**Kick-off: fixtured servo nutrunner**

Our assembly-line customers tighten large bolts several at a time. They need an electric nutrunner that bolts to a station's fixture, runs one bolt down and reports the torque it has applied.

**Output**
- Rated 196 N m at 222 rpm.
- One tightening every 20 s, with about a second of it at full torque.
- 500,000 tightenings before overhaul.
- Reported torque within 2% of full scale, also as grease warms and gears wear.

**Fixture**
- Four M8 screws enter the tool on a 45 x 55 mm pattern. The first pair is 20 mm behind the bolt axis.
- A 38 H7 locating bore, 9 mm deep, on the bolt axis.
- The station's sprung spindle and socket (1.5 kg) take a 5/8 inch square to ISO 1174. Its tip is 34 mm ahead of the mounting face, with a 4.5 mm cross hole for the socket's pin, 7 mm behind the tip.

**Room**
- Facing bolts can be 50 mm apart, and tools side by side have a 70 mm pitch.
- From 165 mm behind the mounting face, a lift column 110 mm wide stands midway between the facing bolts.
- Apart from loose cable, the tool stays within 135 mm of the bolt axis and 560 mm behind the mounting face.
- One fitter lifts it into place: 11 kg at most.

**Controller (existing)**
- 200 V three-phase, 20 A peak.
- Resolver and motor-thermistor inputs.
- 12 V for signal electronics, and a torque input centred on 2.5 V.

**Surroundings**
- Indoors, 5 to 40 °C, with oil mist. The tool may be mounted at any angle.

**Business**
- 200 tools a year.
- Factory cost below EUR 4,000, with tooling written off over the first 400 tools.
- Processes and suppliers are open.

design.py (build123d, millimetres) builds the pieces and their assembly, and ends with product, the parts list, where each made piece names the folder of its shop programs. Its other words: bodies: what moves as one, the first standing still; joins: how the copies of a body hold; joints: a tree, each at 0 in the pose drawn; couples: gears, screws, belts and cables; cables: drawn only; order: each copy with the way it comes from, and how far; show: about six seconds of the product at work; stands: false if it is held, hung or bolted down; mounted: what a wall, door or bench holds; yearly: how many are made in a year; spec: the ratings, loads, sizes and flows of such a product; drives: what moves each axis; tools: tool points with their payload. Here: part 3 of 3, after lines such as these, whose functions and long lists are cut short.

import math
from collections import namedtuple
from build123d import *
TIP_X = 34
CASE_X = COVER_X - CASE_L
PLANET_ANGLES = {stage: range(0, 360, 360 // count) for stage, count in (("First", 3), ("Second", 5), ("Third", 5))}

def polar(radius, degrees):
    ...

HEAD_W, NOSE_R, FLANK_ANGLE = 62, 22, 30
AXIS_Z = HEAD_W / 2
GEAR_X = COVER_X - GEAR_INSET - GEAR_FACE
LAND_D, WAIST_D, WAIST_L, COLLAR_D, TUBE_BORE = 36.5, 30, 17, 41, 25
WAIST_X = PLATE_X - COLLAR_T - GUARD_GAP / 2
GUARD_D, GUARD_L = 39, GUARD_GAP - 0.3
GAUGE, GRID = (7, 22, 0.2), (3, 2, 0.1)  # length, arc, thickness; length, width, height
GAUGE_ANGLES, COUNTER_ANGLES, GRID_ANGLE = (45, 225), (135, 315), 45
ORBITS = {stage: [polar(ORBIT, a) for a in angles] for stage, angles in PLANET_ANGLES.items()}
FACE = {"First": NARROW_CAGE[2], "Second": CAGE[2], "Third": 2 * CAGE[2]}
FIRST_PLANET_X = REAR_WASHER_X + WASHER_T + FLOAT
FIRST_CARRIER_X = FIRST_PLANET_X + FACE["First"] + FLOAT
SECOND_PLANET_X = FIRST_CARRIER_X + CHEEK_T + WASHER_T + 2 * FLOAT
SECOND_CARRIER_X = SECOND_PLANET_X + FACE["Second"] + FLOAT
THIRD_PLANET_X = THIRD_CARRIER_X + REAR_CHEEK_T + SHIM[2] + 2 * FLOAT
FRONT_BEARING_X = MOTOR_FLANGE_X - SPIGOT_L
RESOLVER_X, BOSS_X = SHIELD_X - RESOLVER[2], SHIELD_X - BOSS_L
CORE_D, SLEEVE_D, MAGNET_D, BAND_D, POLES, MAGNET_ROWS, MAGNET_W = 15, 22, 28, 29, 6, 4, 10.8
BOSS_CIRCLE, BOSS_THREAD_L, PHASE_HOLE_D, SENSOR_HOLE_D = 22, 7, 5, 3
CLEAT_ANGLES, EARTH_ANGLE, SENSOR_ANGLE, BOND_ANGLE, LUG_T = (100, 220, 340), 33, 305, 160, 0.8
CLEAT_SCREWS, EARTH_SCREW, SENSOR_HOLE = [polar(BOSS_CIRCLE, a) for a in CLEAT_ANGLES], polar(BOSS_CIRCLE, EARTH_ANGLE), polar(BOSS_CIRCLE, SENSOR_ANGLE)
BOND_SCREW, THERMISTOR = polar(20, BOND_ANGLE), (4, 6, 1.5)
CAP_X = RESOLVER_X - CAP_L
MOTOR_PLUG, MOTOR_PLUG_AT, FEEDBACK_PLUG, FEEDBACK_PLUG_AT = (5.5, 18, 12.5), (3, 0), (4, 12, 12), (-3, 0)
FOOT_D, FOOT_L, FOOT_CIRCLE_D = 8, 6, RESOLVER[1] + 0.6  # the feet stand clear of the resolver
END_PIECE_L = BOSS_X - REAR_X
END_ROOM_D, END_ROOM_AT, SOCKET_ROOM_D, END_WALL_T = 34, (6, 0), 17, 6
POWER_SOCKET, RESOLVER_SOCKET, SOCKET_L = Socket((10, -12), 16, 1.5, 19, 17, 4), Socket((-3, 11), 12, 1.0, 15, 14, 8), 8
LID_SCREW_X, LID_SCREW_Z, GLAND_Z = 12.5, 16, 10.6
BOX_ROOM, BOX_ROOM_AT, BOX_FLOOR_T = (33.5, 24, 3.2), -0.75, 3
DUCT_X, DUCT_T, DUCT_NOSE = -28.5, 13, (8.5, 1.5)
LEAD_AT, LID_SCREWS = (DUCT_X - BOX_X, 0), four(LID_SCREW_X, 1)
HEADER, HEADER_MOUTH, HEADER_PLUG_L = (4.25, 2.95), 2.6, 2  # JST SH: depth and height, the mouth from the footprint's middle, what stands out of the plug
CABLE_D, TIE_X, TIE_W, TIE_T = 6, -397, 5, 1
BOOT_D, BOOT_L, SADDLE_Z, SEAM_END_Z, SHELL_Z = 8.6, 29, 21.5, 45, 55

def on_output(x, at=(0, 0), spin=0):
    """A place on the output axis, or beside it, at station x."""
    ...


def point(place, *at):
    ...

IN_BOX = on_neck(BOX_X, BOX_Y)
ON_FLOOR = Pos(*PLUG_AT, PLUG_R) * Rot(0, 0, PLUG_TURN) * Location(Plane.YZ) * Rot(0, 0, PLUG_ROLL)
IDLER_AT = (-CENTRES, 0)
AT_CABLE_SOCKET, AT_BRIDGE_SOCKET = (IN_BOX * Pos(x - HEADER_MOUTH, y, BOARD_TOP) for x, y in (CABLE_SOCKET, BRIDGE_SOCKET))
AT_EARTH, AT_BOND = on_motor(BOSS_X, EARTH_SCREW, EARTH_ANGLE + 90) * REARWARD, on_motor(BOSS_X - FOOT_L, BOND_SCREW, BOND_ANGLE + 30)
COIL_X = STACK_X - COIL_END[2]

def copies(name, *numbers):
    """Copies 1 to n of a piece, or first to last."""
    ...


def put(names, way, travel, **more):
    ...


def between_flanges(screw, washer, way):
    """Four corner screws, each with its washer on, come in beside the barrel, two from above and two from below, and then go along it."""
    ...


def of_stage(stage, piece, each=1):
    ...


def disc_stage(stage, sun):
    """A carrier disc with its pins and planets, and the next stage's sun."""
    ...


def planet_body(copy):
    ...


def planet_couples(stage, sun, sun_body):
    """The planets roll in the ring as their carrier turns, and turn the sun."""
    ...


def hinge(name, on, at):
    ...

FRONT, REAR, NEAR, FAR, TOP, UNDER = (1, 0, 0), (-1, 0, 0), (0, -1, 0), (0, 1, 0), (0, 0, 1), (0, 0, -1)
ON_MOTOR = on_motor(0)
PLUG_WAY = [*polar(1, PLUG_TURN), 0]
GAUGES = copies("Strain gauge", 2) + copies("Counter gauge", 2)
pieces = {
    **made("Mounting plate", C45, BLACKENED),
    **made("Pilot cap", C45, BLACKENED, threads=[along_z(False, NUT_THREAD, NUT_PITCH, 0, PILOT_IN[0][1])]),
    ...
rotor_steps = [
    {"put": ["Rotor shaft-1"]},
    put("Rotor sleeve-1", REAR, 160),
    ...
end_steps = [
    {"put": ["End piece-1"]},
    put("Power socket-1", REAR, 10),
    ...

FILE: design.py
motor_steps = [
    {"put": ["Motor housing-1"]},
    put(["Stator stack-1", "Stator winding-1"], FRONT, 135),
    put("Thermistor-1", REAR, 10),
    put("Motor flange-1", FRONT, 15),
    put(copies("Housing screw", 4), FRONT, 20),
    {"group": "rotor", "steps": rotor_steps},
    put("@rotor", REAR, 180),
    put("Wave washer-1", REAR, 35),
    put("Rear shield-1", REAR, 40),
    put(copies("Housing screw", 5, 8), REAR, 35),
    put(["Resolver stator-1", "Resolver rotor-1"], REAR, 25),
    put("Rotor nut-1", REAR, 10),
    put("Phase sleeve-1", REAR, 35),
    put(["Resolver cap-1", "Earth lug-1"], REAR, 15),
    put("Earth washer-1", REAR, 10),
    put(copies("Cleat screw", 3) + ["Earth screw-1"], REAR, 10),
    put(["Motor plug-1", "Feedback plug-1"], REAR, 10),
    put("Cover O-ring-1", REAR, 45),
    {"group": "end", "steps": end_steps},
    put("@end", REAR, 50),
    put(copies("End screw", 2), REAR, 60),
    put("Rear cover-1", REAR, 75),
    put("Cover washer-1", NEAR, 5),
    put("Cover screw-1", NEAR, 10),
]
block_steps = [
    {"put": ["Front block-1"]},
    put(["Sun bearing outer-1", "Sun bearing inner-1"], REAR, 45),
    put("First sun-1", REAR, 75),
    put("Input seal-1", FRONT, 25),
]
third_stage_steps = [{"put": ["Third carrier-1"]}]
for k, angle in enumerate(PLANET_ANGLES["Third"]):
    outward = (0, *polar(1, angle))
    third_stage_steps += [
        {"group": f"planet {k + 1}", "steps": [{"put": [f"Third planet-{k + 1}"]}, put(f"Third cage-{2 * k + 1}", REAR, 15), put(f"Third cage-{2 * k + 2}", FRONT, 15)]},
        put(f"@planet {k + 1}", outward, 20),
        put(copies("Planet shim", 2 * k + 1, 2 * k + 2), outward, 20),
        put(f"Third pin-{k + 1}", REAR, 32),
    ]
third_stage_steps += [put(["Carrier bearing outer-1", "Carrier bearing inner-1"], FRONT, 90), put("Circlip-1", FRONT, 75)]
drive_steps = [
    {"put": ["Ring housing-1"]},
    {"group": "third stage", "steps": third_stage_steps},
    put("@third stage", FRONT, 50),
    put("Thrust washer-3", REAR, 40),
    *disc_stage("Second", "Third sun-1"),
    put("Thrust washer-2", REAR, 25),
    *disc_stage("First", "Second sun-1"),
    put("Thrust washer-1", REAR, 10),
    {"group": "block", "steps": block_steps},
    put("@block", REAR, 25),
    *between_flanges("Block screw", "Lock washer M4", 1),
    {"group": "motor", "steps": motor_steps},
    put("@motor", REAR, 30),
    put(copies("Lock washer M4", 5, 8), REAR, 5),
    put(copies("Block screw", 5, 8), REAR, 18),
]

transducer_steps = [
    {"put": ["Sensing tube-1"]},
    *[put(gauge, (0, *polar(1, a)), 10) for gauge, a in zip(GAUGES, GAUGE_ANGLES + COUNTER_ANGLES)],
    put(copies("Guard O-ring", 2), REAR, 45),
    put("Guard-1", REAR, 45),
    put("Sensor flange-1", REAR, 12),
    put("Ring nut-1", REAR, 6),
    put("Nose bearing-1", FRONT, 22),
    put("Output seal-1", FRONT, 6),
]
box_steps = [
    {"put": ["Bracket-1"]},
    put("Lead duct-1", FAR, 10),
    put("Preamplifier box-1", NEAR, 10),
    put(copies("Neck screw", 2), NEAR, 75),
    put(copies("Standoff", 2), NEAR, 22),
    put("Screen screw-1", FRONT, 6),
]
order = [
    {"put": ["Gear case-1"]},
    put("Thrust bearing-1", FRONT, 65),
    put(["Gear bearing-1", "Gear bearing-2", "Idler bearing-1"], FRONT, 65),
    put("Wear plate-1", FRONT, 55),
    put(copies("Dowel", 2), FRONT, 12),
    put(copies("Reducer dowel", 2), REAR, 14),
    {"group": "output", "steps": [{"put": ["Offset gear-1"]}, put("Output shaft-1", FRONT, 70), put("Shaft washer-1", REAR, 20), put("Shaft lock washer-1", REAR, 20),
                                  put("Shaft screw-1", REAR, 30)]},
    put("@output", FRONT, 70),
    put("Idler-1", FRONT, 70),
    put("Offset gear-2", FRONT, 70),
    put("Wear plate-2", FRONT, 110),
    {"group": "cover", "steps": [{"put": ["Case cover-1"]}, put(["Gear bearing-3", "Gear bearing-4", "Idler bearing-2"], REAR, 20)]},
    put("@cover", FRONT, 110),
    put(copies("Lock washer M8", 2), FRONT, 12),
    put(copies("Heel screw", 2), FRONT, 36),
    {"group": "transducer", "steps": transducer_steps},
    put("@transducer", FRONT, 92),
    put(copies("Flange washer", 4), FRONT, 5),
    put(copies("Flange screw", 4), FRONT, 45),
    put("Mounting plate-1", FRONT, 50),
    put("Pilot cap-1", FRONT, 36),
    {"group": "drive", "steps": drive_steps},
    put("@drive", REAR, 80),
    *between_flanges("Reducer screw", "Lock washer M6", -1),  # these four take a ball-ended key, past the edge of the block
    {"group": "preamplifier", "steps": box_steps},  # the box is open and empty while the gauge lead and its plug are passed up the neck
    put("@preamplifier", NEAR, 85),
    put(copies("Bracket screw", 4), FRONT, 15),
    put("Lead bush-1", NEAR, 26),
    {"group": "board", "steps": [{"put": ["Preamplifier board-1"]}, put(["Cable header-1", "Bridge header-1"], NEAR, 5)]},
    put("@board", NEAR, 15),
    put(copies("Board screw", 2), NEAR, 18),
    put("Gland-1", REAR, 10),
    {"put": ["Cable plug-1", "Bridge plug-1"], "path": [[-3.5, 0, 0], [0, -15, 0]]},
    put("Lid-1", NEAR, 22),
    put(["Lid screw-1", "Lid screw-3"], TOP, 8),
    put(["Lid screw-2", "Lid screw-4"], UNDER, 8),
    {"group": "plug", "steps": [{"put": ["Plug shell-1", "Plug clamp-1", "Plug boot-1"]}, put(copies("Plug screw", 4), Vector(point(ON_FLOOR, 0, 1, 0)) - ON_FLOOR.position, 20)]},
    put("@plug", NEAR, 30),
    {"put": ["Cable tie-1"], "in_place": "tied"},
]


def cable(d, finish, points, start=None, end=None):
    """A cable that is fast to the frame, through the given points."""
    ways = [(Vector(points[min(k + 1, len(points) - 1)]) - Vector(points[max(k - 1, 0)])).normalized() for k in range(len(points))]
    ways[0], ways[-1] = start or ways[0], end or ways[-1]
    return {"d": d, "finish": finish, "through": [["frame", list(p), [round(v, 3) for v in way]] for p, way in zip(points, ways)]}


def at_motor(x, u, v):
    return point(ON_MOTOR, u, v, x)


def under_cover(*points):
    """Points (u, v, distance behind the shield's boss)."""
    return [at_motor(BOSS_X - back, u, v) for u, v, back in points]


def to_motor_plug(pole):
    return under_cover((15.5, 9, pole / 2 + 2), (9, 13.2, pole - 1), (4.2, 12.6, pole), (MOTOR_PLUG_AT[0], MOTOR_PLUG[1] / 2, pole))


def power_pin(k):
    return [centre + way for centre, way in zip(POWER_SOCKET.at, polar(POWER_SOCKET.shell / 5, 45 + 90 * k))] + [SOCKET_BACK]


def pigtail(k, pole):
    """From the motor plug to the power socket, with half a turn of slack, so that the end piece comes off far enough to unplug it."""
    turn = [(END_ROOM_AT[0] + u, END_ROOM_AT[1] + v, pole + 2 * n) for n in range(6) for u, v in [polar(LOOP_R, 35 * n - 95)]]
    return under_cover((MOTOR_PLUG_AT[0], -MOTOR_PLUG[1] / 2, pole), *turn, (3 + k, 6, pole + 13.5 - k / 2), (5 + k, -4, SOCKET_BACK - 7 + k), power_pin(k))


def round_waist(x, start, end):
    """A wire that lies on the waist at x from its middle, between two angles."""
    count = math.ceil(abs(end - start) / 20)
    return [point(on_output(WAIST_X + x), *polar(WAIST_D / 2 + 0.5, start + (end - start) * k / count), 0) for k in range(count + 1)]


def bridge_core(angle, y):
    """From a gauge's tab round the waist, out through guard and neck at y beside their middle, and into the plug."""
    side = 1 if y > 0 else -1
    way = round_waist(TAB_X, angle + TAB_ANGLE, 180)[:1] + round_waist(TAB_X + 1 + abs(y), angle + TAB_ANGLE + 8 * side, 180 - 14 * side)
    neck = [(DUCT_X + 1, -WAIST_D / 2 - 1.5, AXIS_Z + y), (DUCT_X, -GUARD_D / 2, AXIS_Z + y), (DUCT_X, -30, AXIS_Z + y), point(IN_BOX, LEAD_AT[0], y, 0), point(IN_BOX, LEAD_AT[0], y, BOX_FLOOR_T)]
    return way + neck + [point(AT_BRIDGE_SOCKET, x, y, z) for x, z in ((-5.8, -1), (-5.6, 2.4), (-4, 2.6), (-HEADER_PLUG_L, HEADER[1] / 2))]


SOCKET_BACK, LOOP_R, JACKET_END = END_PIECE_L - END_WALL_T, 13.5, -15.5
MOTOR_POLES, FEEDBACK_POLE = [BOSS_X - CAP_X + 1.75 + 3 * k for k in range(4)], BOSS_X - CAP_X + FEEDBACK_PLUG[2] / 2
TAB_X, TAB_ANGLE = GAUGE[0] / 2 - 0.7, 6
POWER_WIRES = ["green plastic", "red plastic", "white plastic", "black plastic"]
BRIDGE_WIRES = ["red plastic", "green plastic", "black plastic", "white plastic"]
SIGNAL_WIRES = [f"{colour} plastic" for colour in ("orange", "yellow", "grey", "green", "white", "blue", "black", "red")]
SIGNAL_CABLE = [
    point(IN_BOX, JACKET_END, 0, GLAND_Z), *[point(IN_BOX, x, 0, GLAND_Z) for x in (-50, -78, -83)], (-137, -111, 24), (-160, -109, 18), (-191, -106, 20), (-224, -104, 27), (-267, -103, 39), (-299, -102, 50), (-331, -101, 56), (-362, -98, 58),
    (TIE_X, -94.5, 58), (-416, -98, 58), (-429, -102, 50), (-434, -102, 36), (-430, -102, 22), (-410, -102, 10), (-388, -102, 11), (-366, -103, 10), (-355, -105, 19), (-356, -106, 31), (-365, -105, 46),
    (-379, -103, 54), (TIE_X, -101.2, 55.3), (-415, -105, 55), (-431, -109, 51), (-442, -113, 40), (-445, -118, 28), (-440, -129, 17), *[point(ON_FLOOR, 0, 0, z) for z in (0, 4, SHELL_Z)],
]

# Supply, all from the controller in its cabinet, which also holds the fuses, the motor's overload trip and the stop circuit that cuts the drive's power:
#   200 V three-phase, 20 A peak: power socket, motor plug, three phase wires to the winding; earth wires to the lugs on the rear shield and the end piece
#   7 V 10 kHz, 50 mA, with sine and cosine back: resolver socket, feedback plug, six-core lead to the resolver
#   2.5 V, 1 mA, by which the controller trips a hot winding: the other two poles of that socket and plug, twin lead to the thermistor
#   12 V, 40 mA, with torque signal, check and memory lines: plug, screened cable to the gland, its eight cores to J1 of the board
#   5 V, 15 mA from the board: J2, four cores through bracket, duct and guard to the corners of the gauge bridge
cables = [
    cable(CABLE_D, "black rubber", SIGNAL_CABLE, REAR, PLUG_WAY),
    *[cable(1.6, POWER_WIRES[k], [at_motor(COIL_X, BOSS_CIRCLE + u, v), *under_cover((BOSS_CIRCLE + u, v, -4), (BOSS_CIRCLE + u, v, 1), (19.5 + u, 2 + v, FOOT_L)), *to_motor_plug(MOTOR_POLES[k])], REAR, UNDER)
      for k in (1, 2, 3) for u, v in [polar(1.1, 120 * k)]],
    cable(1.6, POWER_WIRES[0], [point(AT_EARTH, -6, 0, LUG_T), *under_cover((19, 6, FOOT_L)), *to_motor_plug(MOTOR_POLES[0])], REAR, UNDER),
    *[cable(1.6, POWER_WIRES[k], pigtail(k, pole), UNDER, REAR) for k, pole in enumerate(MOTOR_POLES)],
    cable(1.6, POWER_WIRES[0], [point(AT_BOND, -6, 0, LUG_T), *under_cover((-10, 9, FOOT_L - 1), (-8.8, 10, 10), (-9, 13, 22), (-7, 11, 32), (0, -2, 39), power_pin(0))], FAR, REAR),
    cable(2.5, "grey plastic", under_cover((4.7, -13, -1.8), (4.5, -13.2, 4), (0, -13.2, 11), (-3.2, -10.5, 17.5), (FEEDBACK_PLUG_AT[0], -FEEDBACK_PLUG[1] / 2, FEEDBACK_POLE)), REAR, TOP),
    cable(1.2, "blue plastic", [at_motor(COIL_X - THERMISTOR[2], *SENSOR_HOLE), *under_cover((*SENSOR_HOLE, -4), (*SENSOR_HOLE, 1), (10.5, -15, 7), (2, -14.5, 13), (-2, -11, 22.5),
                                                                                             (FEEDBACK_PLUG_AT[0], -FEEDBACK_PLUG[1] / 2, FEEDBACK_POLE + 4))], REAR, TOP),
    cable(2.5, "grey plastic", under_cover((FEEDBACK_PLUG_AT[0], FEEDBACK_PLUG[1] / 2, FEEDBACK_POLE), (-4, 10.5, 21), (-7.5, 7, 24), (-8.2, -1, 27), (-4, -8, 30), (-1, -2, 33), (-3, 6, 36),
                                           (*RESOLVER_SOCKET.at, SOCKET_BACK)), TOP, REAR),
    # The bridge: a link from each gauge to the next, of the other hand, and a core from each link
    *[cable(0.5, "yellow plastic", round_waist(TAB_X, angle + TAB_ANGLE, angle + 90 - TAB_ANGLE)) for angle in GAUGE_ANGLES + COUNTER_ANGLES],
    *[cable(0.6, BRIDGE_WIRES[k], bridge_core(angle, 1.5 - k), end=FRONT) for k, angle in enumerate(sorted(GAUGE_ANGLES + COUNTER_ANGLES))],
    *[cable(0.8, finish, [point(IN_BOX, JACKET_END, y / 2, GLAND_Z + 0.9 * (-1) ** k), point(AT_CABLE_SOCKET, -HEADER_PLUG_L, y, HEADER[1] / 2)], FRONT, FRONT)
      for k, finish in enumerate(SIGNAL_WIRES) for y in [3.5 - k]],
]

product = {
    "name": "Offset servo nutrunner, 196 N m",
    "yearly": 200,
    "pieces": pieces,
    "bodies": {
        "frame": ["Mounting plate-1"],
        "spindle": ["Output shaft-1", "Offset gear-1", "Shaft washer-1", "Shaft lock washer-1", "Shaft screw-1"],
        "idler": ["Idler-1"],
        "third carrier": ["Third carrier-1", "Offset gear-2", "Carrier bearing inner-1", "Circlip-1", *of_stage("Third", "pin"), *of_stage("Third", "cage", 2), *copies("Planet shim", 10)],
        "second carrier": ["Second carrier-1", "Third sun-1", *of_stage("Second", "pin"), *of_stage("Second", "cage")],
        "first carrier": ["First carrier-1", "Second sun-1", *of_stage("First", "pin"), *of_stage("First", "cage")],
        **{planet_body(wheel): [wheel] for stage in PLANET_ANGLES for wheel in of_stage(stage, "planet")},
        "rotor": ["Rotor shaft-1", "Rotor sleeve-1", *copies("Magnet", POLES * MAGNET_ROWS), "Rotor band-1", *copies("Motor bearing inner", 2), "Resolver rotor-1", "Rotor nut-1", "Key-1", "First sun-1", "Sun bearing inner-1"],
    },
    "joins": [
        ["Sensing tube-1", "Mounting plate-1", "press"], ["Sensing tube-1", "Sensor flange-1", "press"],
        *[[gauge, "Sensing tube-1", "glue"] for gauge in GAUGES],
        ["Nose bearing-1", "Sensing tube-1", "press"], ["Output seal-1", "Sensing tube-1", "press"],
        *[[part, "Gear case-1", "press"] for part in ("Gear bearing-1", "Gear bearing-2", "Idler bearing-1", *copies("Dowel", 2), *copies("Reducer dowel", 2))],
        *[[part, "Case cover-1", "press"] for part in ("Gear bearing-3", "Gear bearing-4", "Idler bearing-2")],
        ["Carrier bearing outer-1", "Ring housing-1", "press"], ["Carrier bearing inner-1", "Third carrier-1", "press"], ["Circlip-1", "Third carrier-1", "snap"],
        *[[pin, f"{stage} carrier-1", "press"] for stage in PLANET_ANGLES for pin in of_stage(stage, "pin")],
        ["Sun bearing outer-1", "Front block-1", "press"], ["Sun bearing inner-1", "First sun-1", "press"], ["Input seal-1", "Front block-1", "press"],
        ["Stator stack-1", "Motor housing-1", "press"], ["Rotor sleeve-1", "Rotor shaft-1", "press"],  # both are shrunk on hot
        ["Motor bearing outer-2", "Motor flange-1", "press"],
        *[[ring, "Rotor shaft-1", "press"] for ring in copies("Motor bearing inner", 2)],
        *[[magnet, "Rotor sleeve-1", "glue"] for magnet in copies("Magnet", POLES * MAGNET_ROWS)],
        *[["Rotor band-1", magnet, "glue"] for magnet in copies("Magnet", POLES * MAGNET_ROWS)],
        ["Lead duct-1", "Guard-1", "glue"],  # silicone sealant round the duct's nose, which closes the gauges' room
        ["Thermistor-1", "Stator winding-1", "glue"], ["Motor plug-1", "Resolver cap-1", "glue"], ["Feedback plug-1", "Resolver cap-1", "glue"],
        ["Cable header-1", "Preamplifier board-1", "solder"], ["Bridge header-1", "Preamplifier board-1", "solder"],
        ["Phase sleeve-1", "Rear shield-1", "press"], ["Lead bush-1", "Preamplifier box-1", "press"], ["Cable tie-1", "Motor housing-1", "tie"],
    ],
    "joints": [
        hinge("spindle", "frame", point(on_output(GEAR_X), 0, 0, 0)),
        hinge("idler", "frame", point(on_output(GEAR_X, IDLER_AT), 0, 0, 0)),
        hinge("third carrier", "frame", at_motor(CASE_X, 0, 0)),
        hinge("second carrier", "frame", at_motor(SECOND_CARRIER_X, 0, 0)),
        hinge("first carrier", "frame", at_motor(FIRST_CARRIER_X, 0, 0)),
        hinge("rotor", "frame", at_motor(FRONT_BEARING_X, 0, 0)),
        *[hinge(planet_body(wheel), f"{stage.lower()} carrier", at_motor(x + FACE[stage] / 2, *p))
          for stage, x in zip(PLANET_ANGLES, (FIRST_PLANET_X, SECOND_PLANET_X, THIRD_PLANET_X)) for wheel, p in zip(of_stage(stage, "planet"), ORBITS[stage])],
    ],
    # The motor drives the train; the ratios are counted back from the square, whose angle the controller sets
    "couples": [
        {"follows": "idler", "drive": "spindle", "ratio": -1, "between": ["Idler-1", "Offset gear-1"]},
        {"follows": "third carrier", "drive": "idler", "ratio": -1, "between": ["Offset gear-2", "Idler-1"]},
        *planet_couples("Third", "Third sun-1", "second carrier"),
        *planet_couples("Second", "Second sun-1", "first carrier"),
        *planet_couples("First", "First sun-1", "rotor"),
    ],
    # Rated for tightening, a second at a time, which takes 6.1 N m and 18 A of the motor. Its 6.75 N m x 37.04 x 0.87 give 217 N m at the square, and 203 with the magnets at 80 C;
    # 8222 rpm / 37.04 gives 222 rpm
    "drives": [{"joint": "spindle", "by": ["Stator stack-1", "Rotor band-1"], "rated": 196, "peak": 217, "speed": 1332}],
    "tools": [{"on": "Output shaft-1", "at": [TIP_X, 0, AXIS_Z], "payload_kg": 1.5}],
    "cables": cables,
    "order": order,
    "show": [{"move": {"spindle": 720}, "seconds": 2.5, "steady": True}, {"move": {"spindle": 810}, "seconds": 1.2}, {"move": {"spindle": 840}, "seconds": 1.3}, {"move": {"spindle": 720}, "seconds": 1}],
    "stands": False,
    "mounted": ["Mounting plate-1"],
    "spec": {"size": [533, None, HEAD_W], "grams": 9500, "volts": 200, "mates": [["Mounting plate-1", "M8"]], "loads": [{"joint": "spindle", "newton_metres": 196}]},
}
